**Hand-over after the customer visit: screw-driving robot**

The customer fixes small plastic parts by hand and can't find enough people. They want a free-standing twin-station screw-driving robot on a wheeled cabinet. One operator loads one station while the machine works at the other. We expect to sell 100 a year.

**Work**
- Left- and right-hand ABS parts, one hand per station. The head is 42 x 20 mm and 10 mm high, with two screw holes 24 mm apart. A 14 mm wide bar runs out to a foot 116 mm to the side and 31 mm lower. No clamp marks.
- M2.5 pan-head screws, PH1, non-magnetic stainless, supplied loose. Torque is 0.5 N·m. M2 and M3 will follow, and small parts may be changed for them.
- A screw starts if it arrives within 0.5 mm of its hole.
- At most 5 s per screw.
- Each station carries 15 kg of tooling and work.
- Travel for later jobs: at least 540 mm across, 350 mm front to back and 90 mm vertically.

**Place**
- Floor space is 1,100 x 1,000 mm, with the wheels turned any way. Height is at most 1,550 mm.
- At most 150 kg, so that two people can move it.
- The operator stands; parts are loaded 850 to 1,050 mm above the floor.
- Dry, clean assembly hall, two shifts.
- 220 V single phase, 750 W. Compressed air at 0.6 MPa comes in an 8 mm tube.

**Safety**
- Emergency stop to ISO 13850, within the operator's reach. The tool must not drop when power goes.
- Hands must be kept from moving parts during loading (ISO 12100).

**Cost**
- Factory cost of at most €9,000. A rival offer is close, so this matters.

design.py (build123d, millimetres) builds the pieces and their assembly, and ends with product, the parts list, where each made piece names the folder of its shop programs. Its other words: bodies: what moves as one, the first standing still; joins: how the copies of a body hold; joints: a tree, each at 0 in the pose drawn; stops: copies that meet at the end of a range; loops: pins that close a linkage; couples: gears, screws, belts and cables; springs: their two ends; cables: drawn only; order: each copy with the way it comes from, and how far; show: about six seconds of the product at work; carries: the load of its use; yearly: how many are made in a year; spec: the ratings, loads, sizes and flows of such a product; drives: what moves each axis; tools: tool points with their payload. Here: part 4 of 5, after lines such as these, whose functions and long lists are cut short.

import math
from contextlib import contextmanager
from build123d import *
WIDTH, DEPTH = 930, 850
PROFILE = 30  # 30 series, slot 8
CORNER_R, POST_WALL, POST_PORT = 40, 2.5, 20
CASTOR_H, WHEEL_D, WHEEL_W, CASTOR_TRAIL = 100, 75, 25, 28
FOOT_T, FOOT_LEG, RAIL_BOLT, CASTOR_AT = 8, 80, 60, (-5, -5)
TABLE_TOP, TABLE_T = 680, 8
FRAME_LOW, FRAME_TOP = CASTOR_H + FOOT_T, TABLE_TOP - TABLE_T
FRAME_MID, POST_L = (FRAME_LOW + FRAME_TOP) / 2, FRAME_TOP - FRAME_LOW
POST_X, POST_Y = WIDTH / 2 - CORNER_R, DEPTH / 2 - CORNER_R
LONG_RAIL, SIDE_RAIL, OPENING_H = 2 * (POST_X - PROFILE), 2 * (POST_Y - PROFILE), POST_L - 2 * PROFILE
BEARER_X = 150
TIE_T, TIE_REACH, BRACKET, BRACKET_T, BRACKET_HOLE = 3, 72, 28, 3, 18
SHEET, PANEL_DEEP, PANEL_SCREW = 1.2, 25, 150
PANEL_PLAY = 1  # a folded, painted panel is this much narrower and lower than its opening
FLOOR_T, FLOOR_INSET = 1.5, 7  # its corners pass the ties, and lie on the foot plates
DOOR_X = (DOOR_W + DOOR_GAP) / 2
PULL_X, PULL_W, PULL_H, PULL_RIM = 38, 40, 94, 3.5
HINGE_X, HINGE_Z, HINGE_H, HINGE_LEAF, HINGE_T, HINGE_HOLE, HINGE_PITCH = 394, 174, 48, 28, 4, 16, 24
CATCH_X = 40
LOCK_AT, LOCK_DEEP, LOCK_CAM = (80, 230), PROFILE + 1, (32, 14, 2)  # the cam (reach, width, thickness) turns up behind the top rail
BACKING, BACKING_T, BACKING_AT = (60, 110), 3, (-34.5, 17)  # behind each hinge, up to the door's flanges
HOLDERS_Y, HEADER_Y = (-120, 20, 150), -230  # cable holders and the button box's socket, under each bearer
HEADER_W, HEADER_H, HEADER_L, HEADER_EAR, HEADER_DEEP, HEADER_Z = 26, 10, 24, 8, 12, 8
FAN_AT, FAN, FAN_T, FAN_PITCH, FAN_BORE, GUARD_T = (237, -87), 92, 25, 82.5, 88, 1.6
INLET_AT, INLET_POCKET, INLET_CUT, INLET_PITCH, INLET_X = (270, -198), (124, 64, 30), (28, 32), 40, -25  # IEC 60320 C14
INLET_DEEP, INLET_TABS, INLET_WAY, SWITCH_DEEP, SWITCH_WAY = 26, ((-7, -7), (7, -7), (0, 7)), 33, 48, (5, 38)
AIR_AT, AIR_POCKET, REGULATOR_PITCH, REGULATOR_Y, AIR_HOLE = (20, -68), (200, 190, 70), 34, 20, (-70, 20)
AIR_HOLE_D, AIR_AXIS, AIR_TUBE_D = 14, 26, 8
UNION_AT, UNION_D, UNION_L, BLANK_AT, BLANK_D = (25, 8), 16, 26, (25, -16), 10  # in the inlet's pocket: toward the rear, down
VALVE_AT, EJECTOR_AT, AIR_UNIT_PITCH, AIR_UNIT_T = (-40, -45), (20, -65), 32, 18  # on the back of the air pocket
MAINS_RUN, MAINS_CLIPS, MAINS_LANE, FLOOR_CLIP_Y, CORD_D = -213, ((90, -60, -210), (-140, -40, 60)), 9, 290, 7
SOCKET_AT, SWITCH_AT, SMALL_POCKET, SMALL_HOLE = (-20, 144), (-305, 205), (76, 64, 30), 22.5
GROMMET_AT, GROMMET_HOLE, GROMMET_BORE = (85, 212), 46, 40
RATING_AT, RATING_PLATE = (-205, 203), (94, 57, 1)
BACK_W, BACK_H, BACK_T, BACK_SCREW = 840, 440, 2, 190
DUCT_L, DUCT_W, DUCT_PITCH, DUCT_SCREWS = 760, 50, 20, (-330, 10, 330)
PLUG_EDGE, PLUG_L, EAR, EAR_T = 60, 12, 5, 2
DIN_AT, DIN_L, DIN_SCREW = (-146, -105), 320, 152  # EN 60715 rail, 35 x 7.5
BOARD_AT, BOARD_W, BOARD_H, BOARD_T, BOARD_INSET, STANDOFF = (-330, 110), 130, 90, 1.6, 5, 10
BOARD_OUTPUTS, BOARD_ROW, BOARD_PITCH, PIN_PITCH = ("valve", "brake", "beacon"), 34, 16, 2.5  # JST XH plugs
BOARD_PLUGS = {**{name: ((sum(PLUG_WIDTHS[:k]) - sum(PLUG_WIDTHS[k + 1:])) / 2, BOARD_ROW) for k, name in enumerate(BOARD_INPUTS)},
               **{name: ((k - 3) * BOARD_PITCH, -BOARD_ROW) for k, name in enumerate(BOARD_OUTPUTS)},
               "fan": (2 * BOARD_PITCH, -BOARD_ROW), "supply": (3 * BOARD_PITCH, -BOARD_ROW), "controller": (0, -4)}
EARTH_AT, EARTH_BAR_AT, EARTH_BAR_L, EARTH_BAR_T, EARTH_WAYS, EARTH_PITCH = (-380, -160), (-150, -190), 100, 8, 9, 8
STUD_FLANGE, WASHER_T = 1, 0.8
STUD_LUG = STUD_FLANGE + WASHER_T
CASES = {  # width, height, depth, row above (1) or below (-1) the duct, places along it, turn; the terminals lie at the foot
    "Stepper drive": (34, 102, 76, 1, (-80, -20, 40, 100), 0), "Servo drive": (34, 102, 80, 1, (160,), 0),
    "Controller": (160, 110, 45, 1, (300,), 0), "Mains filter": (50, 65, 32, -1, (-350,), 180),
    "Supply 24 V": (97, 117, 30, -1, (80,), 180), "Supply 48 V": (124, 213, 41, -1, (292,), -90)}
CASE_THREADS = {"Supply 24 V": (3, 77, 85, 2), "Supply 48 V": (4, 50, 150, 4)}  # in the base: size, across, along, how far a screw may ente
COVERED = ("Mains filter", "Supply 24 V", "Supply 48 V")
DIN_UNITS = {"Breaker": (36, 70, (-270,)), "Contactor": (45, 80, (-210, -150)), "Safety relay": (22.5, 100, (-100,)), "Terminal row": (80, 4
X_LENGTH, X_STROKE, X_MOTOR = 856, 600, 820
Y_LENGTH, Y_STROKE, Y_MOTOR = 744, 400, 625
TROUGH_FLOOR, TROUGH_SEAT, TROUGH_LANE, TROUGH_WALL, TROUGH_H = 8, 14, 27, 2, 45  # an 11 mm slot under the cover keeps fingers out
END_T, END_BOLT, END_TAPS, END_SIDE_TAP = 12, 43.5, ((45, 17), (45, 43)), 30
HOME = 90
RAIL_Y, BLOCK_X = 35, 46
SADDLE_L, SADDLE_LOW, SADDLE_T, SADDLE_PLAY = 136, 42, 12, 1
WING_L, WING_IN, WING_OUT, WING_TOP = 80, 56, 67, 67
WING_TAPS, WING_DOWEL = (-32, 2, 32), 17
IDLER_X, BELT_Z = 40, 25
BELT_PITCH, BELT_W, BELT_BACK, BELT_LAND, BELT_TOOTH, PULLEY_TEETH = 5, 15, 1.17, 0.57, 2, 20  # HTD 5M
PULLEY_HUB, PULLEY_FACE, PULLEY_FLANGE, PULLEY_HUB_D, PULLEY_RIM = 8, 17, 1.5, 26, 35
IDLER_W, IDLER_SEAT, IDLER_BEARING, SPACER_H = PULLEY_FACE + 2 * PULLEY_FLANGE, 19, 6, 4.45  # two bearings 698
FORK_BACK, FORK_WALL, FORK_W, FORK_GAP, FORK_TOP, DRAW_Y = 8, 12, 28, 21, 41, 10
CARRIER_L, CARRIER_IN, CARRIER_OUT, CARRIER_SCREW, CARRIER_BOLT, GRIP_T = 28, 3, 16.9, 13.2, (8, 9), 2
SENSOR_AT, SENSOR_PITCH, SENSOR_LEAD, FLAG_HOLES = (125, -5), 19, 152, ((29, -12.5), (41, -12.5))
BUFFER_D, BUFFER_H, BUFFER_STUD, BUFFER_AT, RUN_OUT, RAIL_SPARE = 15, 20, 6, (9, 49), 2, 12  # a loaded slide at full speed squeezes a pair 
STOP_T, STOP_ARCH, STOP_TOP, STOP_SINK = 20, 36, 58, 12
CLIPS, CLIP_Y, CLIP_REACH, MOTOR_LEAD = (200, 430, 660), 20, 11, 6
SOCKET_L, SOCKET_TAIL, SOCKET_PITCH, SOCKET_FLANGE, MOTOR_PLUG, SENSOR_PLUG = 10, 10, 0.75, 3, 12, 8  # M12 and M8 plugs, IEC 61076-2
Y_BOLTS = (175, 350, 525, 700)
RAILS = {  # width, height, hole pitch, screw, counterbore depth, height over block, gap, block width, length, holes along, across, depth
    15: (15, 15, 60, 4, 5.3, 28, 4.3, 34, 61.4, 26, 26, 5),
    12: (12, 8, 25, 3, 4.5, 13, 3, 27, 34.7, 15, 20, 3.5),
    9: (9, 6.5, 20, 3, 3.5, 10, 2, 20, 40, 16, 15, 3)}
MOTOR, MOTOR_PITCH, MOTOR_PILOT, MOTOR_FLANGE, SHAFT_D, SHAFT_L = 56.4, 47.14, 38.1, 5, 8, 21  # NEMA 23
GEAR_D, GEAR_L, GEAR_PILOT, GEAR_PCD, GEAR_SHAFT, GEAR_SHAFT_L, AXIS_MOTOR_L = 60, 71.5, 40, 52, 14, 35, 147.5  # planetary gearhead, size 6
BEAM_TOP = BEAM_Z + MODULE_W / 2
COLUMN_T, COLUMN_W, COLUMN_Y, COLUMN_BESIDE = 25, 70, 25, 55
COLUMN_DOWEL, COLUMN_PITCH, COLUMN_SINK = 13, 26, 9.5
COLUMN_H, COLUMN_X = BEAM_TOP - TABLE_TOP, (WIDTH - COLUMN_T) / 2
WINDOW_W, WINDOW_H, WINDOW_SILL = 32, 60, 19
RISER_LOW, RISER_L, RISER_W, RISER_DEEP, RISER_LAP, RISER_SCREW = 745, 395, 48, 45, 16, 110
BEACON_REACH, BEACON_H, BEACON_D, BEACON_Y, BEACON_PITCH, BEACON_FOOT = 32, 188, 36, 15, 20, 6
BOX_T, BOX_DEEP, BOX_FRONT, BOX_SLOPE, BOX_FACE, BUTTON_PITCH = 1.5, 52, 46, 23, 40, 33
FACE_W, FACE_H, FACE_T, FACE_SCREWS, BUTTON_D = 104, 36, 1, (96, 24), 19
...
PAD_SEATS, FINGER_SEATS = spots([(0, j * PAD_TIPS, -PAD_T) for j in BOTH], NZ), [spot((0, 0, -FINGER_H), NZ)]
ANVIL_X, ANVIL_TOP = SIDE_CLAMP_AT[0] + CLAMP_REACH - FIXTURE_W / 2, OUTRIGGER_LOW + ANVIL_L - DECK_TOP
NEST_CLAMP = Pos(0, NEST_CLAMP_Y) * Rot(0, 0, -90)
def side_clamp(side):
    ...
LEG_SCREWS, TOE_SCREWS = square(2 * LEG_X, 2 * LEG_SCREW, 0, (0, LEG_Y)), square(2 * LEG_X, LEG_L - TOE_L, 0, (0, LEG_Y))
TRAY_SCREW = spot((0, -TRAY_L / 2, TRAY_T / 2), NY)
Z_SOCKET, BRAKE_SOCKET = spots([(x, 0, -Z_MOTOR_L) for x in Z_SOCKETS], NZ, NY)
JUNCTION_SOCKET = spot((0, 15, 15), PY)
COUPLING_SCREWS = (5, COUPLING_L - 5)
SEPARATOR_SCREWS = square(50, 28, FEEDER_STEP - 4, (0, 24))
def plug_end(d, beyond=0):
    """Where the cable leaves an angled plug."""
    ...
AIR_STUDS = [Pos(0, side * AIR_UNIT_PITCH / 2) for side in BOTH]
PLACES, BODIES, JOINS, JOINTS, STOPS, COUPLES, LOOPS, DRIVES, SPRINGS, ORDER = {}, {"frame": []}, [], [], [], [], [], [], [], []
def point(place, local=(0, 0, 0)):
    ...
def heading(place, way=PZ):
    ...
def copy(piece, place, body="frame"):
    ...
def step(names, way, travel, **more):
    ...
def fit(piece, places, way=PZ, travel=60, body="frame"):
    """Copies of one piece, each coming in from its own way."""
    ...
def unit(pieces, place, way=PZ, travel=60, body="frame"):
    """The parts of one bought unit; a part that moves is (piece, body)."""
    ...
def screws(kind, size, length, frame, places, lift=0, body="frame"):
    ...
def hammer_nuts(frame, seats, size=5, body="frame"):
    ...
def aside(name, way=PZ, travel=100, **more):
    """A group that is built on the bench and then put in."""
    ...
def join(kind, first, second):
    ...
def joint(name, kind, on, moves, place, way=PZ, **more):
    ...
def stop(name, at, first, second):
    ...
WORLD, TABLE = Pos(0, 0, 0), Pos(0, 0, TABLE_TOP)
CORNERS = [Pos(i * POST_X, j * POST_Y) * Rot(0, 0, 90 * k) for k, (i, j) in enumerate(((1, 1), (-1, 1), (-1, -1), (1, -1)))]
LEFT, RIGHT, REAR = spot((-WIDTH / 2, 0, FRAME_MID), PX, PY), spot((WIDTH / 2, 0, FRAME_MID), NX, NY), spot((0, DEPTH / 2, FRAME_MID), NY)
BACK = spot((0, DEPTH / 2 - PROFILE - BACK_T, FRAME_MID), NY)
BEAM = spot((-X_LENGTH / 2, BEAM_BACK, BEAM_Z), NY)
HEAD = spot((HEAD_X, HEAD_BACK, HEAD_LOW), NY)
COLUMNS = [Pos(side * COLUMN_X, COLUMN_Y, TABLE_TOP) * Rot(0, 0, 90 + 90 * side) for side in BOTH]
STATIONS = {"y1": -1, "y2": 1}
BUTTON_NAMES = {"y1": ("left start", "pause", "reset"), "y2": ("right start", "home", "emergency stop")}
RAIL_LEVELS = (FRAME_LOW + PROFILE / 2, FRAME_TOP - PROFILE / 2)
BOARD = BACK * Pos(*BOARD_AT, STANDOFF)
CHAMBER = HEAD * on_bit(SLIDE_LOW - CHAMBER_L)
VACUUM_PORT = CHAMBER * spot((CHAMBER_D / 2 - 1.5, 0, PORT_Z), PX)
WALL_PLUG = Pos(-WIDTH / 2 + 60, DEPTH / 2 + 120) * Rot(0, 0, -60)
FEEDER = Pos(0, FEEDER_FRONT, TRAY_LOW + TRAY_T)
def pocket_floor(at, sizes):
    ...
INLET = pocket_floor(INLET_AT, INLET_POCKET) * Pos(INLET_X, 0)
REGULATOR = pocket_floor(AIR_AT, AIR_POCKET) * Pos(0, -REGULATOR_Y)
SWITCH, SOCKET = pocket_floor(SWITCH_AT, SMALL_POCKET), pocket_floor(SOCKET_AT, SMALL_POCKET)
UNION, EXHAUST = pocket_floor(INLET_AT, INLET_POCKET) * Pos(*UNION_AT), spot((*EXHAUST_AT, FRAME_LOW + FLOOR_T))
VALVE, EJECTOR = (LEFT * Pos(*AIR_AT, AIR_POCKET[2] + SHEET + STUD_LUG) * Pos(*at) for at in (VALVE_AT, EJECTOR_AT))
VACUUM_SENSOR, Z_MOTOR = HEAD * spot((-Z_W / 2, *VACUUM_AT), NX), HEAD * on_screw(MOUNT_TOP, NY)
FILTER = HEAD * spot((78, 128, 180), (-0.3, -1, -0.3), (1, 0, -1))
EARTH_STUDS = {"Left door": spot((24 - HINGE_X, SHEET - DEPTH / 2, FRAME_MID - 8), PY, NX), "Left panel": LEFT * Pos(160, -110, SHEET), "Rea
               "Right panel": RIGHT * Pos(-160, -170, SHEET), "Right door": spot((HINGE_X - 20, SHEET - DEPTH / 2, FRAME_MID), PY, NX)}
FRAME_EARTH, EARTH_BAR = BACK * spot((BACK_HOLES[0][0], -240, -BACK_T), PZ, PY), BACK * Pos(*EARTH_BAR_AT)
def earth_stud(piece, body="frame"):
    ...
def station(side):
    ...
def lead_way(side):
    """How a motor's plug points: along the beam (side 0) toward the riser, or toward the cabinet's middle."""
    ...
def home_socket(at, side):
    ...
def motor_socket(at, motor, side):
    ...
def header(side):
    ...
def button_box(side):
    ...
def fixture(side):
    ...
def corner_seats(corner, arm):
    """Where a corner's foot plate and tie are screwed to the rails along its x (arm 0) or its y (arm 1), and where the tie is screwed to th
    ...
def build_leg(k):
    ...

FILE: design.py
def build_frame():
    """It is built head down on a flat bench, which sets the upper rails flush with the posts, and each leg and rail is screwed as it comes."""
    def fasten(seats, level):
        screws("Button", 5, (16, 10)[level], WORLD, [seats[level]], (FOOT_T, TIE_T)[level])

    build_leg(0)
    for k, corner in enumerate(CORNERS):
        x, y, _ = out = heading(corner, PY)
        behind, ahead, closes = corner_seats(corner, 0), corner_seats(CORNERS[(k + 1) % 4], 1), k == 3
        for level in (1, 0):
            face = spot((x * WIDTH / 2, y * DEPTH / 2, RAIL_LEVELS[level]), out)
            rail = "Long rail" if y else ("Side rail", "Bridge rail")[level]
            with aside(f"rail {k + 1} {('low', 'high')[level]}", out):
                join("snap", *fit(rail, spot(point(face, (0, 0, -PROFILE / 2)), PX if y else PY)), *fit("Long strip" if y else "Side strip", face, travel=20))
                hammer_nuts(WORLD, [behind[level], ahead[level]])
            for seats in (behind, ahead) if closes else (behind,):
                fasten(seats, level)
        if not closes:
            build_leg(k + 1)
            for level in (1, 0):
                fasten(ahead, level)
    for k, corner in enumerate(CORNERS, 1):
        castor, fork, wheel = Pos(*point(corner, (*CASTOR_AT, CASTOR_H))) * Rot(0, 0, 125), f"castor {k}", f"wheel {k}"
        unit(["Castor head", ("Castor fork", fork), ("Castor wheel", wheel)], castor, NZ)
        fit("Castor nut", castor * Pos(0, 0, FOOT_T))
        joint(fork, "hinge", "frame", fork, castor * Pos(0, 0, -10))
        joint(wheel, "hinge", fork, wheel, castor * Pos(CASTOR_TRAIL, 0, WHEEL_D / 2 - CASTOR_H), PY)
    inner = CORNER_R - PROFILE
    seats = [seat for j in BOTH for seat in (spot((j * (POST_X + inner), 0, RAIL_LEVELS[0]), (-j, 0, 0)), spot((0, j * (POST_Y + inner), RAIL_LEVELS[0]), (0, -j, 0)))]
    hammer_nuts(WORLD, seats)
    with aside("floor", PZ, POST_L + 10):
        fit("Floor", Pos(0, 0, FRAME_LOW))
        fit("Air union", EXHAUST)
        fit(f"Lock nut M{UNION_D}", EXHAUST * spot((0, 0, -FLOOR_T), NZ))
        clip = spot((*FLOOR_CLIP_AT, FRAME_LOW + FLOOR_T), PZ, PY)
        fit("Mains clip", clip)
        screws("Button", 4, 12, clip, [Pos(0, 0, 3)])
        fit("Nut M4", clip * spot((0, 0, -FLOOR_T), NZ))
    screws("Button", 5, 8, WORLD, seats, FLOOR_T)
    for side, bearer in zip(BOTH, fit("Long rail", [spot((side * BEARER_X, 0, RAIL_LEVELS[1]), NY) for side in BOTH], PY)):
        for holder in fit("Cable holder", spots([(side * BEARER_X, y, FRAME_TOP - PROFILE) for y in HOLDERS_Y], NZ, PY)):
            join("snap", bearer, holder)
        foot = [Pos(HEADER_L + HEADER_EAR, 0)]
        hammer_nuts(header(side), foot, 4)
        fit("Button socket", header(side))
        screws("Button", 4, 8, header(side), foot, 2)
    brackets = [spot((i * (BEARER_X - PROFILE / 2), j * LONG_RAIL / 2, RAIL_LEVELS[1]), (0, -j, 0), (-i, 0, 0)) for i in BOTH for j in BOTH]
    seats = [bracket * seat for bracket in brackets for seat in (spot((BRACKET_HOLE, 0, 0)), spot((0, 0, BRACKET_HOLE), PX, PZ))]
    hammer_nuts(WORLD, seats)
    step([copy("Corner bracket", bracket) for bracket in brackets], PZ, 60)
    screws("Button", 5, 10, WORLD, seats, BRACKET_T)
    seats = [spot((side * CATCH_X, PROFILE - DEPTH / 2, RAIL_LEVELS[1]), PY, NX) for side in BOTH]
    hammer_nuts(WORLD, seats)
    fit("Door catch", seats)
    screws("Button", 5, 10, WORLD, seats, 3)


def build_electrics():
    seats = spots([(x, y, -BACK_T) for x, y, _ in BACK_HOLES], PZ, PY)
    hammer_nuts(BACK, seats)
    with aside("backplate", NY, 0, path=[[0, -120, 0], [0, 0, 30]]):
        plate, = fit("Backplate", BACK)
        for insert in (fit("Clinch nut", [BACK * place * spot((0, 0, -BACK_T), NZ) for place in CLINCHED])
                       + fit("Standoff", [BACK * Pos(*BOARD_AT, -BACK_T) * Pos(*hole) for hole in BOARD_HOLES], NZ)):
            join("press", plate, insert)
        duct, = fit("Wire duct", BACK)
        for name in CASES:
            for place in case_places(name):
                unit([name, f"{name} terminals"] + [f"{name} cover"] * (name in COVERED), BACK * place, travel=100)
                if name in CASE_THREADS:
                    size, _, _, enters = CASE_THREADS[name]
                    screws("Button", size, BACK_T + enters, BACK * place, spots(case_threads(name), NZ), BACK_T)
        screws("Button", 4, 6, BACK, CASE_SCREWS + [Pos(x, 0) for x in DUCT_SCREWS], EAR_T)
        rail, = fit("DIN rail", BACK * Pos(*DIN_AT), travel=100)
        fit("Earth lug", BACK * Pos(*EARTH_AT), travel=100)
        screws("Button", 4, 6, BACK, DIN_SCREWS + [Pos(*EARTH_AT)], 1)
        fit("Earth bar", EARTH_BAR, travel=100)
        screws("Button", 4, 12, EARTH_BAR, BAR_SCREWS, EARTH_BAR_T)
        for name, (_, _, places) in DIN_UNITS.items():
            for part in fit(name, [BACK * Pos(x, DIN_AT[1]) for x in places], travel=100):
                join("snap", rail, part)
        fit("Interface board", BOARD, travel=100)
        screws("Button", 3, 6, BOARD, spots(BOARD_HOLES), BOARD_T)
        join("snap", duct, *fit("Wire duct lid", BACK))
    screws("Button", 5, 10, BACK, seats, BACK_T)
    hammer_nuts(WORLD, [FRAME_EARTH], 4)  # its ribs cut through the anodising
    fit("Earth lug", FRAME_EARTH)
    screws("Button", 4, 8, WORLD, [FRAME_EARTH], 1)


LOWER_SEATS, UPPER_SEATS = (spots(mirrored([(PANEL_SCREW, j * OPENING_H / 2)], PROFILE / 2), (0, -j, 0)) for j in BOTH)
PANEL_SEATS = LOWER_SEATS + UPPER_SEATS


def fasten_panel(frame):
    screws("Button", 5, 8, frame, LOWER_SEATS, SHEET)
    fit("Large washer M5", [frame * seat for seat in UPPER_SEATS], PY, PROFILE)  # slid in from inside, to pack the play over the upper flange
    screws("Button", 5, 8, frame, UPPER_SEATS, PANEL_PLAY + SHEET)


def build_plain_panel(piece, frame):
    hammer_nuts(frame, PANEL_SEATS)
    with aside(piece.lower(), heading(frame, NZ)):
        fit(piece, frame)
        earth_stud(piece)
    fasten_panel(frame)

def build_left_panel():
    hammer_nuts(LEFT, PANEL_SEATS)
    with aside("left panel", NX, 140):
        panel, = fit("Left panel", LEFT)
        for piece, at, sizes in (("Inlet pocket", INLET_AT, INLET_POCKET), ("Air pocket", AIR_AT, AIR_POCKET), ("Small pocket", SOCKET_AT, SMALL_POCKET), ("Small pocket", SWITCH_AT, SMALL_POCKET)):
            join("weld", panel, *fit(piece, pocket_floor(at, sizes) * Pos(0, 0, -SHEET), NZ, 90))  # TIG tacks
        earth_stud("Left panel")
        clips = [LEFT * Pos(x, MAINS_RUN, SHEET) for x in MAINS_CLIPS[0]] + [LEFT * spot((SWITCH_AT[0], y, SHEET), PZ, PY) for y in MAINS_CLIPS[1]]
        studs = [place * hole * Pos(0, 0, -STUD_LUG) for place in (VALVE, EJECTOR) for hole in AIR_STUDS]
        for sheet, piece, places in ((panel, "Clip stud", clips), ("Air pocket-1", "Long stud", studs)):
            for stud in fit(piece, places):
                join("weld", sheet, stud)  # stud weld
        fit("Mains clip", clips)
        fit("Washer M4", [stud * Pos(0, 0, STUD_FLANGE) for stud in studs])
        fit("Air valve", VALVE)
        fit("Ejector", EJECTOR)
        fit("Nut M4", [clip * Pos(0, 0, 3) for clip in clips] + [stud * Pos(0, 0, STUD_LUG + AIR_UNIT_T) for stud in studs])
        for hole in AIR_HOLES:
            join("snap", "Air pocket-1", *fit("Tube grommet", pocket_floor(AIR_AT, AIR_POCKET) * Pos(0, 0, -SHEET) * hole * Rot(180, 0, 0), NZ, 30))
        join("snap", "Inlet pocket-1", *fit("Hole plug", pocket_floor(INLET_AT, INLET_POCKET) * Pos(*BLANK_AT)))
        join("glue", panel, *fit("Rating plate", LEFT * spot((*RATING_AT, 0), NZ)))
        join("snap", panel, *fit("Grommet", LEFT * Pos(*GROMMET_AT), NZ))
        fan, holes = LEFT * Pos(*FAN_AT), square(FAN_PITCH, FAN_PITCH)
        unit(["Fan frame", ("Fan rotor", "fan")], fan * Pos(0, 0, SHEET), travel=90)
        fit("Fan guard", fan * Pos(0, 0, -GUARD_T), NZ)
        screws("Button", 4, 35, fan, spots(holes, NZ), GUARD_T)
        fit("Nut M4", [fan * Pos(x, y, SHEET + FAN_T) for x, y, _ in holes])
        inlet, = fit("Mains inlet", INLET)
        ears = [Pos(side * INLET_PITCH / 2, 0) for side in BOTH]
        screws("Button", 3, 10, INLET, ears, 3)
        behind = spot((0, 0, -SHEET), NZ)
        fit("Nut M3", [INLET * ear * behind for ear in ears])
        join("press", inlet, *fit("Mains plug", INLET))  # only its contacts grip, and it pulls out by hand
        join("press", inlet, *fit("Inlet boot", INLET, NZ))
        fit("Air union", UNION)
        fit(f"Lock nut M{UNION_D}", UNION * behind)
        switch = unit(["Main switch", ("Main switch knob", "main switch")], SWITCH, travel=90)
        fit("Pendant socket", SOCKET)
        fit("Lock nut M22", [SWITCH * behind, SOCKET * behind])
        join("press", switch[0], *fit("Switch shroud", SWITCH, NZ))
        unit(["Regulator", "Regulator gauge", "Regulator sleeve"], REGULATOR, travel=90)
        screws("Button", 4, 8, REGULATOR, [Pos(side * REGULATOR_PITCH / 2, 0) * behind for side in BOTH])
    fasten_panel(LEFT)
    joint("fan", "hinge", "frame", "fan", fan * Pos(0, 0, FAN_T / 2))
    joint("main switch", "hinge", "frame", "main switch", SWITCH, range=[0, 90], holds_by=switch)


def build_table():
    seats = spots(TABLE_ACROSS) + spots(TABLE_ALONG, PZ, PY)
    hammer_nuts(Pos(0, 0, FRAME_TOP), seats, 6)
    with aside("table"):
        fit("Table", TABLE)
        with aside("feeder"):
            fit("Feeder leg", [TABLE * Pos(side * LEG_X, LEG_Y) for side in BOTH])
            fit("Feeder tray", Pos(0, TRAY_Y, TRAY_LOW))
            screws("Cap", 5, 30, WORLD, spots(LEG_SCREWS), TRAY_LOW + TRAY_T - 5.5)
            screws("Cap", 5, 12, Pos(0, TRAY_Y, TRAY_LOW), [TRAY_SCREW])
            case, lid, display, *_ = unit(["Feeder case", "Feeder lid", "Feeder display", "Feeder separator", "Feeder knob"], FEEDER)
            join("rests", lid, case)
            join("glue", display, case)  # the feeder comes with its display built in
            screws("Button", 3, 10, FEEDER, spots(SEPARATOR_SCREWS), 4)
            screws("Cap", 4, 25, FEEDER, spots([(0, y, 0) for y in FEEDER_SCREWS], NZ), TRAY_T)
        screws("Cap", 5, 30, TABLE, spots(TOE_SCREWS, NZ), TABLE_T)
        fit("Nut M5", [TABLE * Pos(x, y, TOE_H) for x, y, _ in TOE_SCREWS], travel=30)
    screws("Flat", 8, 25, TABLE, spots(TABLE_CORNERS))
    screws("Flat", 6, 16, TABLE, seats)


def build_module(axis, at, side, trough, length, stroke, motor, speed):
    """One belt module, without its cover."""
    slide, rotor, idler, letter = f"{axis} slide", f"{axis} rotor", f"{axis} idler", axis[0].upper()
    middle, rail_length = module_rail(stroke)
    saddle, drive, fork, bridge = at * Pos(HOME, 0), at * Pos(motor, 0), at * Pos(IDLER_X, 0), at * Pos(far_stop(stroke), 0)
    fit(trough, at)
    rails = [at * Pos(middle, j * RAIL_Y, TROUGH_SEAT) for j in BOTH]
    fit(f"{letter} rail", rails)  # each is pressed against its shoulder as its screws are tightened
    screws("Cap", 4, 20, WORLD, [rail * Pos(x, 0) for rail in rails for x in rail_holes(15, rail_length)], RAILS[15][1] - RAILS[15][4])
    for x in (BLOCK_X, -BLOCK_X):
        fit("Carriage 15", [saddle * Pos(x, j * RAIL_Y, TROUGH_SEAT) for j in BOTH], NX, 180, slide)
    sensor = at * Pos(*SENSOR_AT, TROUGH_FLOOR)
    fit("Home sensor", sensor)
    screws("Button", 3, 8, sensor, [Pos(j * SENSOR_PITCH / 2, 0) for j in BOTH], 3)
    fit("Sensor socket", home_socket(at, side) * Pos(0, 0, -SOCKET_FLANGE))
    spindle = drive * Rot(0, 0, -90)
    hub = spindle * Pos(0, 0, BELT_Z - IDLER_W / 2 - PULLEY_HUB)
    case, shaft = step([copy("Axis motor", drive * lead_way(side)), copy("Axis motor shaft", spindle, rotor)], heading(at, NZ), 60)
    screws("Cap", 5, 16, drive, GEAR_SCREWS, TROUGH_FLOOR)
    with aside(f"{axis} belt drive", heading(at)):
        wheel, = fit("Idler", fork * Pos(0, 0, BELT_Z - IDLER_W / 2), body=idler)
        for z in (BELT_Z - IDLER_BEARING, BELT_Z):
            join("press", wheel, unit(["Idler inner ring", ("Idler outer ring", idler)], fork * Pos(0, 0, z))[1])  # with retaining compound
        fit("Idler spacer", [fork * spot((0, 0, BELT_Z + j * IDLER_BEARING), (0, 0, j)) for j in BOTH])
        belt, = step([copy(f"{letter} belt", fork * Pos(0, 0, BELT_Z - BELT_W / 2))], heading(at), 60, in_place="wound")
        holder, = fit("Idler fork", fork, NX)
        join("press", holder, *fit("Dowel 8x32", fork * Pos(0, 0, TROUGH_FLOOR + 0.5)))
        pulley, = step([copy("Pulley", hub, rotor)], heading(at), 60)
        carrier, = step([copy("Belt carrier", saddle, slide)], heading(at), 60, path=[heading(at, (0, -5, 0)), heading(at, (0, 0, 60))])
        fit("Belt grip", saddle * spot((0, CARRIER_OUT, BELT_Z), PY), body=slide)
        screws("Button", 3, 10, saddle, GRIP_SCREWS, GRIP_T, slide)
    screws("Set", 4, 8, hub, [spot((0, GEAR_SHAFT / 2, PULLEY_HUB / 2), PY)], 8, rotor)
    ends = [at, at * Pos(length, 0) * Rot(0, 0, 180)]
    with aside(f"{axis} near stop", heading(at, NX)):
        fit("End plate", at)
        near = [unit(["Buffer", "Buffer stud"], at * seat)[0] for seat in BUFFER_SEATS]
    fit("End plate", ends[1], NX)
    screws("Cap", 6, 16, WORLD, [end * spot((6.5 - END_T, j * END_BOLT, TROUGH_SEAT / 2), NX) for end in ends for j in BOTH])
    screws("Cap", 4, 25, at, spots([(4.5 - END_T, j * DRAW_Y, BELT_Z) for j in BOTH], NX))  # these draw the belt tight, to 120 N a strand
    screws("Set", 4, 16, at, [spot((FORK_BACK, 0, BELT_Z), NX)], 16)  # and this locks the fork
    with aside(f"{axis} far stop", heading(at)):
        fit("Stop bridge", bridge * Rot(0, 0, 180))
        far = [unit(["Buffer", "Buffer stud"], bridge * Rot(0, 0, 180) * seat)[0] for seat in BUFFER_SEATS]
    screws("Cap", 6, 45, bridge * Rot(0, 0, 180), STOP_SCREWS, -STOP_SINK)
    with aside(f"{axis} saddle", heading(at)):
        plate, = fit("Saddle", saddle, body=slide)
        for dowel in fit("Dowel 6x30", [saddle * Pos(*hole) for hole in on_wings([WING_DOWEL], TROUGH_H + SADDLE_PLAY)], body=slide):
            join("press", plate, dowel)
        fit("Home flag", saddle * Pos(0, 0, SADDLE_LOW), NZ, body=slide)
        screws("Button", 3, 8, saddle, spots([(x, y, SADDLE_LOW) for x, y in FLAG_HOLES], NZ), SHEET, slide)
    screws("Cap", 4, 12, saddle, spots(BLOCK_SCREWS), -4.5, slide)  # first the row at the datum rib; the other once the saddle has been run along
    screws("Cap", 4, 16, saddle, spots(CARRIER_BOLTS), -4.5, slide)
    joint(axis, "slide", "frame", slide, saddle * Pos(0, 0, BELT_Z), PX, range=[-RUN_OUT, stroke + RUN_OUT])
    stop(axis, -RUN_OUT, plate, near[0])
    stop(axis, stroke + RUN_OUT, plate, far[0])
    joint(rotor, "hinge", "frame", rotor, drive, NZ)
    joint(idler, "hinge", "frame", idler, fork * Pos(0, 0, BELT_Z), NZ)
    COUPLES.append({"follows": rotor, "drive": axis, "ratio": 360 / (BELT_PITCH * PULLEY_TEETH), "between": [pulley, carrier], "belt": belt})  # the motor drives the slide, not the slide the motor
    COUPLES.append({"follows": idler, "drive": rotor, "between": [wheel, pulley], "belt": belt})
    DRIVES.append({"joint": axis, "by": [case, shaft], "rated": 105, "peak": 210, "speed": speed})  # 0.6 and 1.2 N m, by 3 at 93 %, on the pulley's 15.9 mm


def close_module(piece, at, side, length, motor, beyond=0):
    fit(piece, at)
    screws("Flat", 3, 10, at, cover_screws(length, beyond))
    fit("Motor plug", motor_socket(at, motor, side), travel=30)
    fit("Sensor plug", home_socket(at, side))


def build_clamp(name, place, slide, presser, seats):
    """A toggle clamp: handle, link and arm close a four-bar that locks past centre."""
    arm, handle, link = (f"{name} {part}" for part in ("arm", "handle", "link"))
    with aside(name):
        parts = unit(["Clamp base", ("Clamp arm", arm), ("Clamp handle", handle), ("Clamp grip", handle), ("Clamp link", link)], place, body=slide)
        spindle = place * Pos(CLAMP_REACH, 0, SPINDLE_NUT)
        fit(presser, spindle, NZ, body=arm)
        for seat in seats:
            unit(["Clamp tip", "Clamp tip stud"], spindle * seat * Pos(0, 0, -TIP_SINK), body=arm)

    def pin(at):
        return place * Pos(at[0], 0, at[1])

    joint(arm, "hinge", slide, arm, pin(ARM_PIN), NY)
    joint(name, "hinge", arm, handle, pin(HANDLE_PIN), PY, range=[0, CLAMP_SWING], holds_by=[parts[2], parts[1]])
    stop(name, 0, parts[2], parts[0])
    joint(link, "hinge", slide, link, pin(LINK_PIN), NY)
    LOOPS.append({"between": [handle, link], "at": point(pin(KNEE_PIN)), "axis": heading(place, PY)})


def build_station(axis, side):
    at = station(side)
    with aside(f"{axis} module", PZ, 420):
        build_module(axis, at, side, "Y trough", Y_LENGTH, Y_STROKE, Y_MOTOR, 500)
    screws("Flat", 5, 16, at, [Pos(x, 0) for x in Y_BOLTS], TROUGH_FLOOR)
    close_module("Y cover", at, side, Y_LENGTH, Y_MOTOR)
    box = button_box(side)
    face = box * box_face()
    with aside(f"{axis} buttons", NY):
        fit("Button box", box)
        fit("Button plate", face)
        screws("Button", 3, 8, face, spots(FACE_HOLES), FACE_T)
        fit("Nut M3", [face * Pos(0, 0, -BOX_T) * place for place in spots(FACE_HOLES, NZ)], travel=80)
        for name, place in zip(BUTTON_NAMES[axis], BUTTONS):
            seat = face * place * Pos(0, 0, FACE_T)
            if name == "emergency stop":
                fit("Stop background", seat)
                seat = seat * Pos(0, 0, FACE_T)
                joint(name, "slide", "frame", name, seat, NZ, range=[0, 4], holds_by=unit(["Stop body", ("Stop head", name)], seat))
                fit(f"Lock nut M{BUTTON_D}", face * place * spot((0, 0, -BOX_T), NZ), travel=80)
            else:
                unit(["Push button", ("Push button cap", name)], seat)
                joint(name, "slide", "frame", name, seat, NZ, range=[0, 2.5], holds_by="hand")  # its own spring returns it
                fit("Push button nut", face * place * Pos(0, 0, 2 - BOX_T), NZ, 80)
    screws("Button", 3, 8, box, BOX_SCREWS)
    join("snap", f"Button socket-{BOTH.index(side) + 1}", *fit("Button plug", header(side), NX, 30))


def build_fixture(axis, side):
    """It is built on the bench, and goes on and off its two dowels whole."""
    slide, hand, base = f"{axis} slide", "Left" if side < 0 else "Right", fixture(side)
    deck, root = base * Pos(0, 0, DECK_TOP), base * Pos(0, 0, OUTRIGGER_LOW + OUTRIGGER_H)
    on_post, on_plate = spot((0, 0, BRACKET_HOLE), PX, PZ), Pos(BRACKET_HOLE, 0)
    with aside(f"{axis} fixture"):
        plate, = fit("Fixture deck", deck, body=slide)
        for dowel in fit("Dowel 6x20", [deck * Pos(*hole) for hole in mirrored(NEST_DOWELS, -FIXTURE_T)], body=slide):
            join("press", plate, dowel)
        for k, (core, upper, lower) in enumerate(zip(UPRIGHT_CORES, DECK_BRACKETS, FOOT_BRACKETS), 1):
            with aside(f"{axis} upright {k}", NZ):
                fit("Upright", base * Pos(*core) * Pos(0, 0, FIXTURE_T + UPRIGHT_L / 2), body=slide)
                for bracket in (deck * upper, base * lower):
                    hammer_nuts(bracket, [on_post], body=slide)
                    fit("Corner bracket", bracket, PX, body=slide)
                    screws("Button", 5, 10, bracket, [on_post], BRACKET_T, slide)
            screws("Flat", 8, 25, deck, [spot(core)], body=slide)  # its cone centres the upright
            screws("Button", 5, 10, deck * upper, [on_plate], BRACKET_T, slide)
        fit("Fixture base", base, NZ, body=slide)
        screws("Flat", 8, 25, base, spots(UPRIGHT_CORES, NZ), body=slide)
        screws("Button", 5, 10, base, [place * on_plate for place in FOOT_BRACKETS], BRACKET_T, slide)
        outrigger = base * Pos(side * FIXTURE_W / 2, UPRIGHT_Y, OUTRIGGER_LOW) * Rot(0, 0, 90 - 90 * side)
        foot = [spot((0, 0, OUTRIGGER_SCREW), PX, PZ)]
        hammer_nuts(outrigger, foot, body=slide)
        with aside(f"{axis} outrigger", heading(outrigger, PX)):
            join("press", *fit("Outrigger", outrigger, body=slide), *fit("Dowel 6x24", outrigger * Pos(ANVIL_X, 0), body=slide))
        screws("Cap", 5, 16, outrigger, foot, OUTRIGGER_FOOT, slide)
        fit(f"{hand} band", root, NY, body=slide)
        fit("Band keeper", root * Pos(side * BAND_SCREWS[0][0], BAND_SCREWS[0][1], BAND_T) * Rot(0, 0, 90 - 90 * side), body=slide)
        screws("Cap", 4, 12, root, [Pos(side * x, y) for x, y in BAND_SCREWS], BAND_T + 3.5, slide)
        nest, = fit(f"{hand} nest", deck, body=slide)
        screws("Cap", 4, 20, deck, [Pos(side * x, y) for x, y in NEST_SCREWS], NEST_SEAT - 4.5, slide)
    screws("Cap", 5, 16, base, spots(BASE_SCREWS), FIXTURE_T - 5.5, slide)
    join("rests", *fit("Workpiece" if side < 0 else "Right workpiece", deck, body=slide), nest)
    fit("Clamp riser", deck, body=slide)
    for name, place, presser, seats, length in (("side", deck * side_clamp(side), "Clamp finger", FINGER_SEATS, 10), ("nest", deck * Pos(0, 0, NEST_H) * NEST_CLAMP, "Pressure pad", PAD_SEATS, 35)):
        build_clamp(f"{axis} {name} clamp", place, slide, presser, seats)  # each is set shut on the work
        screws("Cap", 4, length, place, [Pos(*hole) for hole in CLAMP_HOLES], 1.5, slide)


def build_bridge():
    with aside("bridge", PZ, 330):
        build_module("x", BEAM, 0, "X beam", X_LENGTH, X_STROKE, X_MOTOR, 600)
        for side, piece, column in zip(BOTH, ("Left column", "Right column"), COLUMNS):
            with aside(piece.lower(), heading(column, NX)):
                join("press", *fit(piece, column), *fit("Dowel 6x20", column * column_dowel(side) * Pos(0, 0, TABLE_T - 21)))
            screws("Cap", 5, 30, column, COLUMN_SCREWS, -5.5)
        close_module("X cover", BEAM, 0, X_LENGTH, X_MOTOR, COLUMN_T)
    for column in COLUMNS:  # from below, through rail and table, while the cabinet's sides are open
        under = column * spot((COLUMN_BOLT, 0, COLUMN_SINK - PROFILE - TABLE_T), NZ)
        screws("Cap", 6, 45, under, [Pos(0, j * COLUMN_PITCH) for j in BOTH])
        screws("Cap", 6, 60, under, [WORLD])
        for piece, z in (("Washer M6", WINDOW_SILL), ("Nut M6", WINDOW_SILL + 1.6)):
            step([copy(piece, column * Pos(COLUMN_BOLT, 0, z))], PZ, 20, path=[[0, 0, 20], heading(column, (-40, 0, 0))])
    unit(["Beacon stem", "Beacon lens"], COLUMNS[0] * Pos(0, BEACON_Y, COLUMN_H))
    screws("Button", 4, 12, COLUMNS[0], BEACON_SCREWS, BEACON_FOOT)
    fit("Cable riser", COLUMNS[0] * RISER_AT, PY)
    screws("Button", 4, 8, COLUMNS[0] * RISER_AT, RISER_SCREWS, SHEET)
    clips = [BEAM * spot((x, CLIP_Y, 0), NZ, NX) for x in CLIPS]
    fit("Cable clip", clips)
    screws("Button", 4, 8, WORLD, clips, 2)


def build_z_axis():
    x, z, rotor = "x slide", "z slide", "z rotor"
    with aside("x plate", NY):
        plate, = fit("X plate", BEAM * Pos(HOME, 0, WING_TOP), body=x)
        for dowel in fit("Dowel 6x16", [HEAD * Pos(0, y, -X_PLATE_T) for y in Z_DOWELS], NZ, body=x):
            join("press", plate, dowel)
    screws("Cap", 5, 16, BEAM * Pos(HOME, 0, WING_TOP), spots(on_wings(WING_TAPS[::2], 0)), X_PLATE_T - 5.5, x)
    housing, = fit("Z housing", HEAD, body=x)
    screws("Cap", 5, 12, HEAD, spots(mirrored(Z_BOLTS, 0), NZ), X_PLATE_T - 5.5, x)
    fit("Vacuum sensor", VACUUM_SENSOR, travel=20, body=x)
    screws("Button", 3, 10, HEAD, VACUUM_SCREWS, 2, x)
    fit("Nut M3", [HEAD * place * spot((0, 0, -Z_WALL), NZ) for place in VACUUM_SCREWS], travel=20, body=x)
    join("snap", housing, *fit("Small grommet", HEAD * Z_LEAD * Rot(180, 0, 0), NZ, 30, x))
    rails = [HEAD * spot((side * Z_RAIL_X, Z_RAIL_Y, Z_FLOOR), PZ, PY) for side in BOTH]
    fit("Z rail", rails, body=x)
    screws("Cap", 3, 10, WORLD, [rail * Pos(s, 0) for rail in rails for s in rail_holes(9, Z_RAIL_L)], RAILS[9][1] - RAILS[9][4], x)
    fit("Carriage 9", [rail * Pos(Z_NUT - Z_RAIL_Y, 0) for rail in rails], NX, 170, z)
    fit("Proximity sensor", HEAD * spot((*Z_SENSOR_AT, Z_FLOOR), PZ, PY), body=x)
    screws("Cap", 3, 10, HEAD, [Pos(*Z_SENSOR_AT, Z_FLOOR)], 4, x)
    nut, seat = HEAD * on_screw(Z_NUT + NUT_BLOCK_L / 2), HEAD * on_screw(THRUST_Y + 2 * THRUST_W)
    with aside("z drive", NY):
        ball_screw, ball_nut = step([copy("Ball screw", HEAD * on_screw(THRUST_Y), rotor), copy("Ball nut", nut, z)], PZ, 60)
        nut_block, = fit("Nut block", HEAD, NY, 160, z)
        screws("Cap", 5, 16, nut, NUT_SCREWS, NUT_T, z)
        with aside("z bearings"):
            fit("Z motor mount", HEAD, body=x)
            upper = [unit(["Z buffer", "Z buffer stud"], HEAD * place, body=x)[0] for place in TOP_BUFFERS]
            for k in (0, 1):
                unit([("Thrust inner ring", rotor), "Thrust outer ring"], HEAD * on_screw(THRUST_Y + k * THRUST_W), body=x)
            fit("Thrust ring", seat, body=x)
            screws("Button", 3, 10, seat, RING_SCREWS, RING_T, x)
        fit("Journal nut", seat, body=rotor)
        fit("Coupling", HEAD * on_screw(COUPLING_Y), body=rotor)
        motor = unit(["Z motor", ("Z motor shaft", rotor)], Z_MOTOR, NZ, body=x)
        screws("Cap", 4, 12, HEAD * on_screw(MOUNT_TOP), spots(square(MOTOR_PITCH, MOTOR_PITCH)), MOTOR_FLANGE, x)
        screws("Set", 4, 8, HEAD * on_screw(COUPLING_Y), spots([(0, 0.5 - SHAFT_D / 2, s) for s in COUPLING_SCREWS], NY), 8, rotor)
    screws("Cap", 4, 16, HEAD, spots(mirrored(MOUNT_BOLTS, 0), NZ), body=x)
    screws("Cap", 3, 35, HEAD, spots(Z_BLOCK_SCREWS), -NUT_BLOCK_SINK, z)
    with aside("z foot", NZ):
        fit("Z foot cap", HEAD, body=x)
        lower = [unit(["Z buffer", "Z buffer stud"], HEAD * place, body=x)[0] for place in LOW_BUFFERS]
    fit("Z top cap", HEAD * Pos(0, Z_L - Z_CAP), PY, body=x)
    screws("Button", 3, 16, HEAD, [spot((side * Z_CAP_SCREW, y, Z_FLOOR / 2), way) for y, way in ((0, NY), (Z_L, PY)) for side in BOTH], body=x)
    fit("Motor plug", Z_MOTOR * Z_SOCKET, travel=30, body=x)
    fit("Sensor plug", [Z_MOTOR * BRAKE_SOCKET, VACUUM_SENSOR * JUNCTION_SOCKET], travel=15, body=x)
    fit("Z cover", HEAD, body=x)
    screws("Button", 3, 8, HEAD, spots(Z_COVER_SCREWS), body=x)
    for side in BOTH:
        fit("Z cheek", HEAD * Pos(side * (NECK_W + CHEEK_T) / 2, 0), body=z)
        screws("Button", 4, 16, HEAD, spots([(side * NECK_W / 2, Z_NUT + j * NECK_PITCH / 2, (NECK_LOW + NECK_TOP) / 2) for j in BOTH], (side, 0, 0)), CHEEK_T, z)
    joint("z", "slide", x, z, nut, NZ, range=[-Z_LIFT, Z_STROKE - Z_LIFT])
    stop("z", -Z_LIFT, ball_nut, upper[0])
    stop("z", Z_STROKE - Z_LIFT, nut_block, lower[0])
    joint(rotor, "hinge", x, rotor, seat)
    COUPLES.append({"follows": rotor, "drive": "z", "ratio": 360 / SCREW_LEAD, "between": [ball_screw, ball_nut], "unit": True})
    DRIVES.append({"joint": "z", "by": motor, "rated": 170, "peak": 339, "speed": 400, "brake": True})  # 0.6 and 1.2 N m on the screw


def build_tool():
    z, tool, spindle = "z slide", "float slide", "spindle"
    rail, rod = HEAD * spot((0, FLOAT_RAIL_Y, Z_FACE), PZ, PY), HEAD * spot((0, SLIDE_TOP, ROD_Z), PY)
    with aside("z plate", NY):
        fit("Z plate", HEAD, body=z)
        seat, = fit("Spring seat", HEAD, body=z)
        screws("Flat", 4, 16, HEAD, spots(mirrored(SEAT_SCREWS, CHEEK_TOP), NZ), body=z)
        fit("Float rail", rail, body=z)
        screws("Cap", 3, 10, rail, [Pos(s, 0) for s in rail_holes(12, FLOAT_RAIL_L)], RAILS[12][1] - RAILS[12][4], z)
        fit("Proximity sensor", HEAD * Pos(*DEPTH_SENSOR_AT, Z_FACE), body=z)
        screws("Cap", 3, 10, HEAD, [Pos(*DEPTH_SENSOR_AT, Z_FACE)], 4, z)
        for y in FLOAT_BLOCKS[::-1]:
            fit("Carriage 12", rail * Pos(y - FLOAT_RAIL_Y, 0), NX, 140, tool)
    screws("Button", 3, 16, HEAD, spots(PLATE_SCREWS), body=z)
    with aside("float slide", NY):
        slide, = fit("Float slide", HEAD, body=tool)
        screws("Cap", 4, 10, HEAD, [spot((*DEPTH_TARGET_AT, SLIDE_BACK), NZ)], body=tool)  # steel target of the depth sensor
        fit("Motor shelf", HEAD, body=tool)
        fit("Nose shelf", HEAD, travel=80, body=tool)
        screws("Flat", 4, 20, HEAD, spots(mirrored(SHELF_SCREWS + NOSE_SCREWS, SLIDE_BACK), NZ), body=tool)
    screws("Cap", 3, 10, HEAD, spots(FLOAT_SCREWS), -SLIDE_SINK, tool)
    spring, = fit("Float spring", rod, NY, body=z)
    stop("float", 0, *fit("Guide screw", rod * Pos(0, 0, Z_PLATE_TOP - SLIDE_TOP), travel=170, body=tool), seat)
    stop("float", FLOAT, slide, *screws("Hex", 4, 35, rod, [Pos(STOP_X, 0)], FLOAT + 35, z))
    SPRINGS.append({"copy": spring, "from": [z, point(rod, (0, 0, FLOAT_SPRING["fitted_length"]))], "to": [tool, point(rod)]})
    collar = CHAMBER * Pos(0, 0, CAP_SPIGOT)
    with aside("vacuum head", NZ):
        chamber, = fit("Vacuum chamber", CHAMBER, body=tool)
        join("press", chamber, *fit("Bit bush", CHAMBER * Pos(0, 0, CHAMBER_TOP - BUSH_L), body=tool))
        spring, = fit("Nozzle spring", collar * Pos(0, 0, NOZZLE_COLLAR), NZ, body=tool)
        nozzle, = fit("Nozzle", collar, NZ, body="nozzle")
        cap, = fit("Chamber cap", CHAMBER, NZ, body=tool)
        fit("Vacuum fitting", VACUUM_PORT, body=tool)
    screws("Set", 4, 8, HEAD, [Pos(0, SLIDE_LOW + NOSE_T / 2, BIT_Z + SPIGOT_D / 2 - 0.02)], 8, tool)
    holder = HEAD * on_bit(HOLDER_LOW)
    with aside("spindle", PZ, 250):
        motor = unit(["Spindle motor", ("Spindle motor shaft", spindle), "Spindle encoder"], HEAD * on_bit(SHELF_TOP, NY), body=tool)
        fit("Bit holder", holder, NZ, body=spindle)
        screws("Set", 4, 4, holder, [spot((0, 0.5 - SHAFT_D / 2, HOLDER_SCREWS[1]), NY)], 4, spindle)
        fit("Bit", holder * Pos(0, 0, BIT_GRIP - BIT_L), NZ, body=spindle)
        screws("Set", 3, 4, holder, [spot((0, 0.5 - BIT_D / 2, HOLDER_SCREWS[0]), NY)], 4, spindle)
    screws("Cap", 4, 16, HEAD * on_bit(SHELF_TOP), spots(square(MOTOR_PITCH, MOTOR_PITCH)), MOTOR_FLANGE, tool)  # tightened while the bit turns freely in its bush
    step([copy("Vacuum filter", FILTER, tool)], NY, 60)
    SPRINGS.append({"copy": spring, "from": [tool, point(CHAMBER, (0, 0, CHAMBER_ROOM))], "to": ["nozzle", point(collar, (0, 0, NOZZLE_COLLAR))]})
    joint("float", "slide", z, tool, rail, PX, range=[0, FLOAT])
    joint("spindle", "hinge", tool, spindle, holder, NZ)
    joint("nozzle", "slide", tool, "nozzle", collar, range=[0, NOZZLE_TRAVEL])
    stop("nozzle", 0, nozzle, cap)
    stop("nozzle", NOZZLE_TRAVEL, nozzle, chamber)
    DRIVES.append({"joint": "spindle", "by": motor[:2], "rated": 0.64, "peak": 1.9, "speed": 1800 * 6})

def chain_angles(travel):
    """How each link of the drag chain lies when the head has travelled so far."""
    first, rate = LINKS_STRAIGHT + travel / (2 * LINK_PITCH), LINK_TURN
    for _ in range(20):
        angles = [max(0, min(180, (k + 0.5 - first) * rate)) for k in range(LINKS)]
        run, rise = (LINK_PITCH * sum(f(math.radians(a)) for a in angles) for f in (math.cos, math.sin))
        first, rate = first + (travel - run) / (2 * LINK_PITCH), rate * rise / CHAIN_RISE
    return angles


def chain_bends(travel):
    angles = chain_angles(travel)
    return {f"chain {k + 1}": angles[k] - angles[k - 1] for k in range(LINKS_STRAIGHT, LINKS - 1)}


def link_places():
    pin, places = (CHAIN_X, CHAIN_Y, BEAM_TOP + LINK_H / 2), []
    for angle in chain_angles(0):
        places.append(Pos(*pin) * Rot(0, -angle, 0))
        pin = point(places[-1], (LINK_PITCH, 0, 0))
    return places


LINK_BODIES = ["frame"] * LINKS_STRAIGHT + list(chain_bends(0)) + ["x slide"]  # links that never leave the beam have no hinges


def build_chain():
    places, bends = link_places(), chain_bends(0)
    for place, body in ((places[0], "frame"), (places[-1] * Rot(180, 0, 0), "x slide")):
        if body != "frame":
            fit("Chain bracket", HEAD, NZ, body=body)
            screws("Cap", 4, 10, HEAD, spots(mirrored([TOW_SCREW], 0), NZ), TOW_T, body)
        fit("Chain end", place, body=body)
        screws("Button", 3, 8 if body == "frame" else 6, place, [Pos(*hole) for hole in LINK_HOLES], 2 - LINK_H / 2, body)
    for place, body in zip(places[1:-1], LINK_BODIES[1:]):
        step([copy("Chain link", place, body)], PY, 100, in_place="opened")  # its cheeks spring over the last link's pins
    for k, (name, bend) in enumerate(bends.items(), LINKS_STRAIGHT):
        joint(name, "hinge", LINK_BODIES[k - 1], name, places[k], NY, range=[-round(bend), LINK_TURN - round(bend)], limp=True)
    LOOPS.append({"between": LINK_BODIES[-2:], "at": point(places[-1]), "axis": PY})


def build_door(name, side, catch):
    hinges = [spot((side * HINGE_X, -DEPTH / 2, FRAME_MID + j * HINGE_Z), NY, (side, 0, 0)) for j in BOTH]
    on_door, on_post = ([hinge * Pos(i * HINGE_HOLE, j * HINGE_PITCH / 2) * Rot(0, 0, 90) for hinge in hinges for j in BOTH] for i in BOTH)
    hammer_nuts(WORLD, on_post)
    with aside(name, NY):
        door, = fit(name.capitalize(), spot((side * DOOR_X, -DEPTH / 2, FRAME_MID), NY), body=name)
        for j, hinge in zip(BOTH, hinges):
            backing = copy("Hinge backing", hinge * Pos(0, 0, -SHEET - BACKING_T / 2) * Rot(90 - 90 * j * side, 0, 0), name)
            join("weld", door, *step([backing], PY, 40))  # six spot welds
        earth_stud(name.capitalize(), name)
        join("snap", door, *fit("Door pull", spot((side * PULL_X, -DEPTH / 2, FRAME_MID), NY), body=name))
        lock = spot((side * LOCK_AT[0], -DEPTH / 2, FRAME_MID + LOCK_AT[1]), NY, (side, 0, 0))
        lock_parts = fit("Door lock", lock, body=name)
        fit(f"Lock nut M{BUTTON_D}", lock * spot((0, 0, -SHEET), NZ), travel=80, body=name)
        lock_parts += fit("Lock cam", lock, NZ, body=f"{name} lock")
        for hinge in hinges:
            leaves = unit(["Hinge frame leaf", ("Hinge door leaf", name)], hinge)
        screws("Flat", 5, 16, WORLD, on_door, HINGE_T, name)
        fit("Nut M5", [place * spot((0, 0, -SHEET - BACKING_T), NZ) for place in on_door], body=name)
    screws("Flat", 5, 12, WORLD, on_post, HINGE_T)
    joint(name, "hinge", "frame", name, hinges[0] * Pos(0, 0, HINGE_T), PY, range=[0, 180], holds_by=[catch, door])
    joint(f"{name} lock", "hinge", name, f"{name} lock", lock, (0, 0, side), range=[0, 90], holds_by=lock_parts)  # a quarter turn locks it
    stop(name, 0, door, catch)
    stop(name, 180, *leaves[::-1])


build_frame()
build_plain_panel("Rear panel", REAR)
build_electrics()
build_table()
for axis, side in STATIONS.items():
    build_station(axis, side)
    build_fixture(axis, side)
build_bridge()
build_plain_panel("Right panel", RIGHT)
build_left_panel()
build_z_axis()
build_tool()
build_chain()
build_door("left door", -1, "Door catch-1")
build_door("right door", 1, "Door catch-2")
fit("Wall plug", WALL_PLUG)


# ---------------------------------------------------------------- cables and tubes

CABLES, DUCT_LANES = [], []
GREY_LEAD, BLACK_LEAD, EARTH_LEAD, AIR_TUBE, VACUUM_TUBE = "#77707c plastic", "black rubber", "#9fc02a plastic", "#3b8fe0 plastic", "#e4e6ea plastic"
MAINS_PAIR, DC_PAIR = ("#7a4422 plastic", "#2a62d0 plastic"), ("#d0302a plastic", "black plastic")
SPINDLE_LEAD, SENSOR_LEAD_D, PIGTAIL_D, TUBE_D, BEND = 8, 4, 2, 4, 3.5  # a bend's radius in diameters
UNDER_TABLE, RISER_TOP = FRAME_TOP - PROFILE - 8, RISER_LOW + RISER_L


def run(body, d, *corners):
    """Straight runs from corner to corner, joined by round bends."""
    corners = [Vector(*corner) for corner in corners]
    ways = [(b - a).normalized() for a, b in zip(corners, corners[1:])]
    points = [(corners[0], ways[0])]
    for corner, into, out in zip(corners[1:], ways, ways[1:]):
        half = math.radians(into.get_angle(out)) / 2
        back, inset = BEND * d * math.tan(half), BEND * d * (1 / math.cos(half) - 1)
        middle = [(corner + (out - into).normalized() * inset, (into + out).normalized())] if half > 0.4 else []
        points += [(corner - into * back, into), *middle, (corner + out * back, out)]
    return [[body, [round(v, 2) for v in at], [round(v, 4) for v in way]] for at, way in points + [(corners[-1], ways[-1])]]


def cable(d, finish, *runs):
    CABLES.append({"d": d, "finish": finish, "through": [entry for part in runs for entry in part]})


def lead(d, finish, *corners, body="frame"):
    cable(d, finish, run(body, d, *corners))


def on(place, *locals_):
    return [point(place, local) for local in locals_]


def from_board(plug, rise, beside=0):
    x, y = BOARD_PLUGS[plug]
    return on(BOARD, (x + beside, y, BOARD_T + 1), (x + beside, y, rise))


def from_drive(name, k, rise):
    _, _, depth, _, places, _ = CASES[name]
    return on(BACK, (places[k], PLUG_EDGE + PLUG_L / 2, depth), (places[k], PLUG_EDGE + PLUG_L / 2, rise))


def from_relay(across, up, rise):
    _, depth, (x,) = DIN_UNITS["Safety relay"]
    return on(BACK, (x + across, DIN_AT[1] + up, depth), (x + across, DIN_AT[1] + up, rise))


def to_plug(d, socket, straight):
    return on(socket, plug_end(d, straight), plug_end(d))


def in_duct(d, finishes, start, end):
    """Wires between two terminals (x, row) of the backplate, each on a lane of its own in the duct. A terminal that faces sideways has its place as well."""
    def branch(x, row, beside=None):
        tail = [(x + shift, beside[1] + shift, z), (beside[0], beside[1] + shift, z)] if beside else [(x + shift, row * PLUG_EDGE, z)]
        return [(x + shift, y, z)] + tail

    for k, finish in enumerate(finishes):
        layer, lane = divmod(len(DUCT_LANES), 7)
        DUCT_LANES.append(finish)
        y, z, shift = 3.5 * (lane - 3), 11 + 4 * layer, 3 * k - 1.5
        lead(d, finish, *on(BACK, *branch(*start)[::-1], *branch(*end)))


LARGE_END = CASES["Supply 48 V"][4][0] - CASES["Supply 48 V"][1] / 2 - PLUG_L  # the face of its terminals


def wire_backplate():
    drives = [(x, 1) for name in ("Stepper drive", "Servo drive") for x in CASES[name][4]]
    breaker, first, second, relay, row = (x for _, _, places in DIN_UNITS.values() for x in places)
    mains_filter, small, controller = (CASES[name][4][0] for name in ("Mains filter", "Supply 24 V", "Controller"))
    for start, end in ((breaker - 10, mains_filter - 10), (mains_filter + 10, small - 40), (mains_filter + 10, first - 10), (first + 10, second - 10)):
        in_duct(2.5, MAINS_PAIR, (start, -1), (end, -1))
    in_duct(2.5, MAINS_PAIR, (second + 10, -1), (7 * DUCT_PITCH, -1, (LARGE_END, -165)))
    for start, end in zip([(8 * DUCT_PITCH, -1, (LARGE_END, -85))] + drives, drives):
        in_duct(3, DC_PAIR, start, end)
    for start, end in (((small + 20, -1), (row + 20, -1)), ((row, -1), (controller + 60, 1)), ((row - 20, -1), (relay, -1)), ((relay, -1), (first + 10, -1)), ((relay, -1), (second + 10, -1))):
        in_duct(2, DC_PAIR, start, end)
    for start, end in ((relay, first - 10), (first + 10, second - 10), (second + 10, relay)):  # the reset loop, through both mirror contacts
        in_duct(1.5, [GREY_LEAD], (start, -1), (end, -1))
    in_duct(1.5, DC_PAIR, (relay, -1), (controller + 40, 1))  # the drives' enable line
    for k, drive in enumerate(drives):  # step, direction, enable and alarm
        in_duct(3.5, [GREY_LEAD], (controller + 20 - DUCT_PITCH * k, 1), drive)
    for side, finish in zip(BOTH, DC_PAIR):
        lead(1.5, finish, *from_board("supply", 60, side * PIN_PITCH / 2), *on(BACK, (row + 5 * side, DIN_AT[1] + 28, 70), (row + 5 * side, DIN_AT[1] + 28, 43)))
    front = [(controller - 60, PLUG_EDGE + PLUG_L / 2), (controller + 40, PLUG_EDGE + PLUG_L / 2)]
    lead(6, GREY_LEAD, *from_board("controller", 90), *on(BACK, (BOARD_AT[0], 0, 100), (front[0][0], 0, 100), (*front[0], 100), (*front[0], CASES["Controller"][2])))
    lead(5, GREY_LEAD, *on(SOCKET, (0, 0, -22), (0, 0, -100)), *on(BACK, (-335, -10, 120), (front[1][0], -10, 120), (*front[1], 120), (*front[1], CASES["Controller"][2])))
    lead(SENSOR_LEAD_D, BLACK_LEAD, *from_board("brake", 130), *from_relay(4, -16, 130)[::-1])
    lead(SENSOR_LEAD_D, GREY_LEAD, *from_board("stopped", 120), *from_relay(0, 18, 120)[::-1])
    lead(4, BLACK_LEAD, *from_board("valve", 60), *on(VALVE, (0, 52, 70), (0, 52, 40)))
    lead(4, BLACK_LEAD, *from_board("fan", 100), *on(LEFT * Pos(*FAN_AT), (0, 0, 60), (0, 0, SHEET + FAN_T)))


def wire_mains():
    """Sheathed two-core cables, in clips, from the inlet's boot to the switch's and on to the breaker."""
    def on_panel(lane):
        x, y, z = SWITCH_AT[0] + lane * MAINS_LANE, MAINS_RUN + lane * MAINS_LANE, SHEET + lift
        return on(LEFT, (MAINS_CLIPS[0][0] + 30, y, z), (x, y, z), (x, MAINS_CLIPS[1][-1] + 20, z)) + on(SWITCH, (lane * beside, 50, -deep), (lane * beside, 7, -deep))

    lift, (beside, deep), inlet, (x, y) = CORD_D / 2 + 1, SWITCH_WAY, point(INLET), INLET_TABS[0]
    lead(CORD_D, BLACK_LEAD, *on(INLET, (0, -5, 50), (0, -5, 78)), (inlet[0] - 60, inlet[1] + 90, 11), *on(WALL_PLUG, (0, -100, 11), (0, -39, 11)))
    lead(CORD_D, GREY_LEAD, *on(INLET, (x, y, -INLET_WAY), (x - 35, y, -INLET_WAY)), *on_panel(1))
    foot, floor = point(BACK, (DIN_UNITS["Breaker"][2][0], DIN_AT[1] - 45, 25)), FRAME_LOW + FLOOR_T + lift
    lead(CORD_D, GREY_LEAD, *on_panel(-1)[::-1], (foot[0], FLOOR_CLIP_Y - 30, floor), (*foot[:2], floor), foot)
    earth, lug = point(INLET, (*INLET_TABS[2], -INLET_WAY)), point(BACK * Pos(*EARTH_AT), (0, -16, 2.6))
    lead(3, EARTH_LEAD, earth, (lug[0], *earth[1:]), (*lug[:2], earth[2]), lug)


def pipe_air():
    axis = AIR_UNIT_T / 2
    lead(AIR_TUBE_D, AIR_TUBE, *on(UNION, (0, 0, 12 - UNION_L), (0, 0, -UNION_L - 55)), *on(REGULATOR, (150, 0, AIR_AXIS), (64, 0, AIR_AXIS)))
    lead(AIR_TUBE_D, AIR_TUBE, *on(REGULATOR, (-36, 0, AIR_AXIS), (AIR_HOLE[0], 0, AIR_AXIS), (AIR_HOLE[0], 0, -73)), *on(VALVE, (0, 0, 70), (0, 0, AIR_UNIT_T + 14)))
    lead(6, AIR_TUBE, point(VALVE, (23.5, 0, axis)), point(EJECTOR, (-19, 20, axis)))
    lead(AIR_TUBE_D, AIR_TUBE, point(EJECTOR, (0, -65, axis)), point(EXHAUST))  # the exhaust leaves through the floor


def wire_earth():
    ways, half, floor = [place.position.X for place in GridLocations(EARTH_PITCH, 1, EARTH_WAYS, 1)], EARTH_BAR_T / 2, FRAME_LOW + FLOOR_T + 2
    ends = [((x, 16 - PLUG_EDGE), (x, -PLUG_EDGE)) for name in COVERED[:2] for x in CASES[name][4]] + [((LARGE_END - 16, -135), (LARGE_END, -135))]
    for x, (before, end), rise in zip(ways[6:], ends, (108, 108, 112)):
        lead(2.5, EARTH_LEAD, *on(EARTH_BAR, (x, 0, half), (x, 20, half), (x, 20, rise)), *on(BACK, (*before, rise), (*before, 20), (*end, 20)))
    for x, (piece, lug) in zip(ways, {"frame": FRAME_EARTH * Pos(0, 0, -STUD_LUG), **EARTH_STUDS}.items()):
        start, end = on(EARTH_BAR, (x, 0, half), (x, -40, half)), on(lug * Pos(0, 0, STUD_LUG), (0, -40, 2.6), (0, -16, 2.6))
        down = [(*point(EARTH_BAR, (x, 0, 50))[:2], floor), (*point(lug, (0, 0, 250))[:2], floor)]
        up = [(*point(lug, (0, 0, 60))[:2], floor), point(lug, (0, -60, 60))]
        if "door" in piece:  # it hangs loose enough for the door's half turn
            cable(2.5, EARTH_LEAD, run("frame", 2.5, *start, *down, up[0], point(lug, (0, -200, 60))), run(piece.lower(), 2.5, *end))
        else:
            lead(2.5, EARTH_LEAD, *start, *([] if piece in ("frame", "Rear panel") else down + up), *end)


def wire_home_sensor(at):
    lead(PIGTAIL_D, GREY_LEAD, *on(at, (SENSOR_AT[0] + 3.5, SENSOR_AT[1], 14.5), (SENSOR_LEAD, SENSOR_AT[1], 14.5), (SENSOR_LEAD, SENSOR_AT[1], TROUGH_FLOOR - 1)))
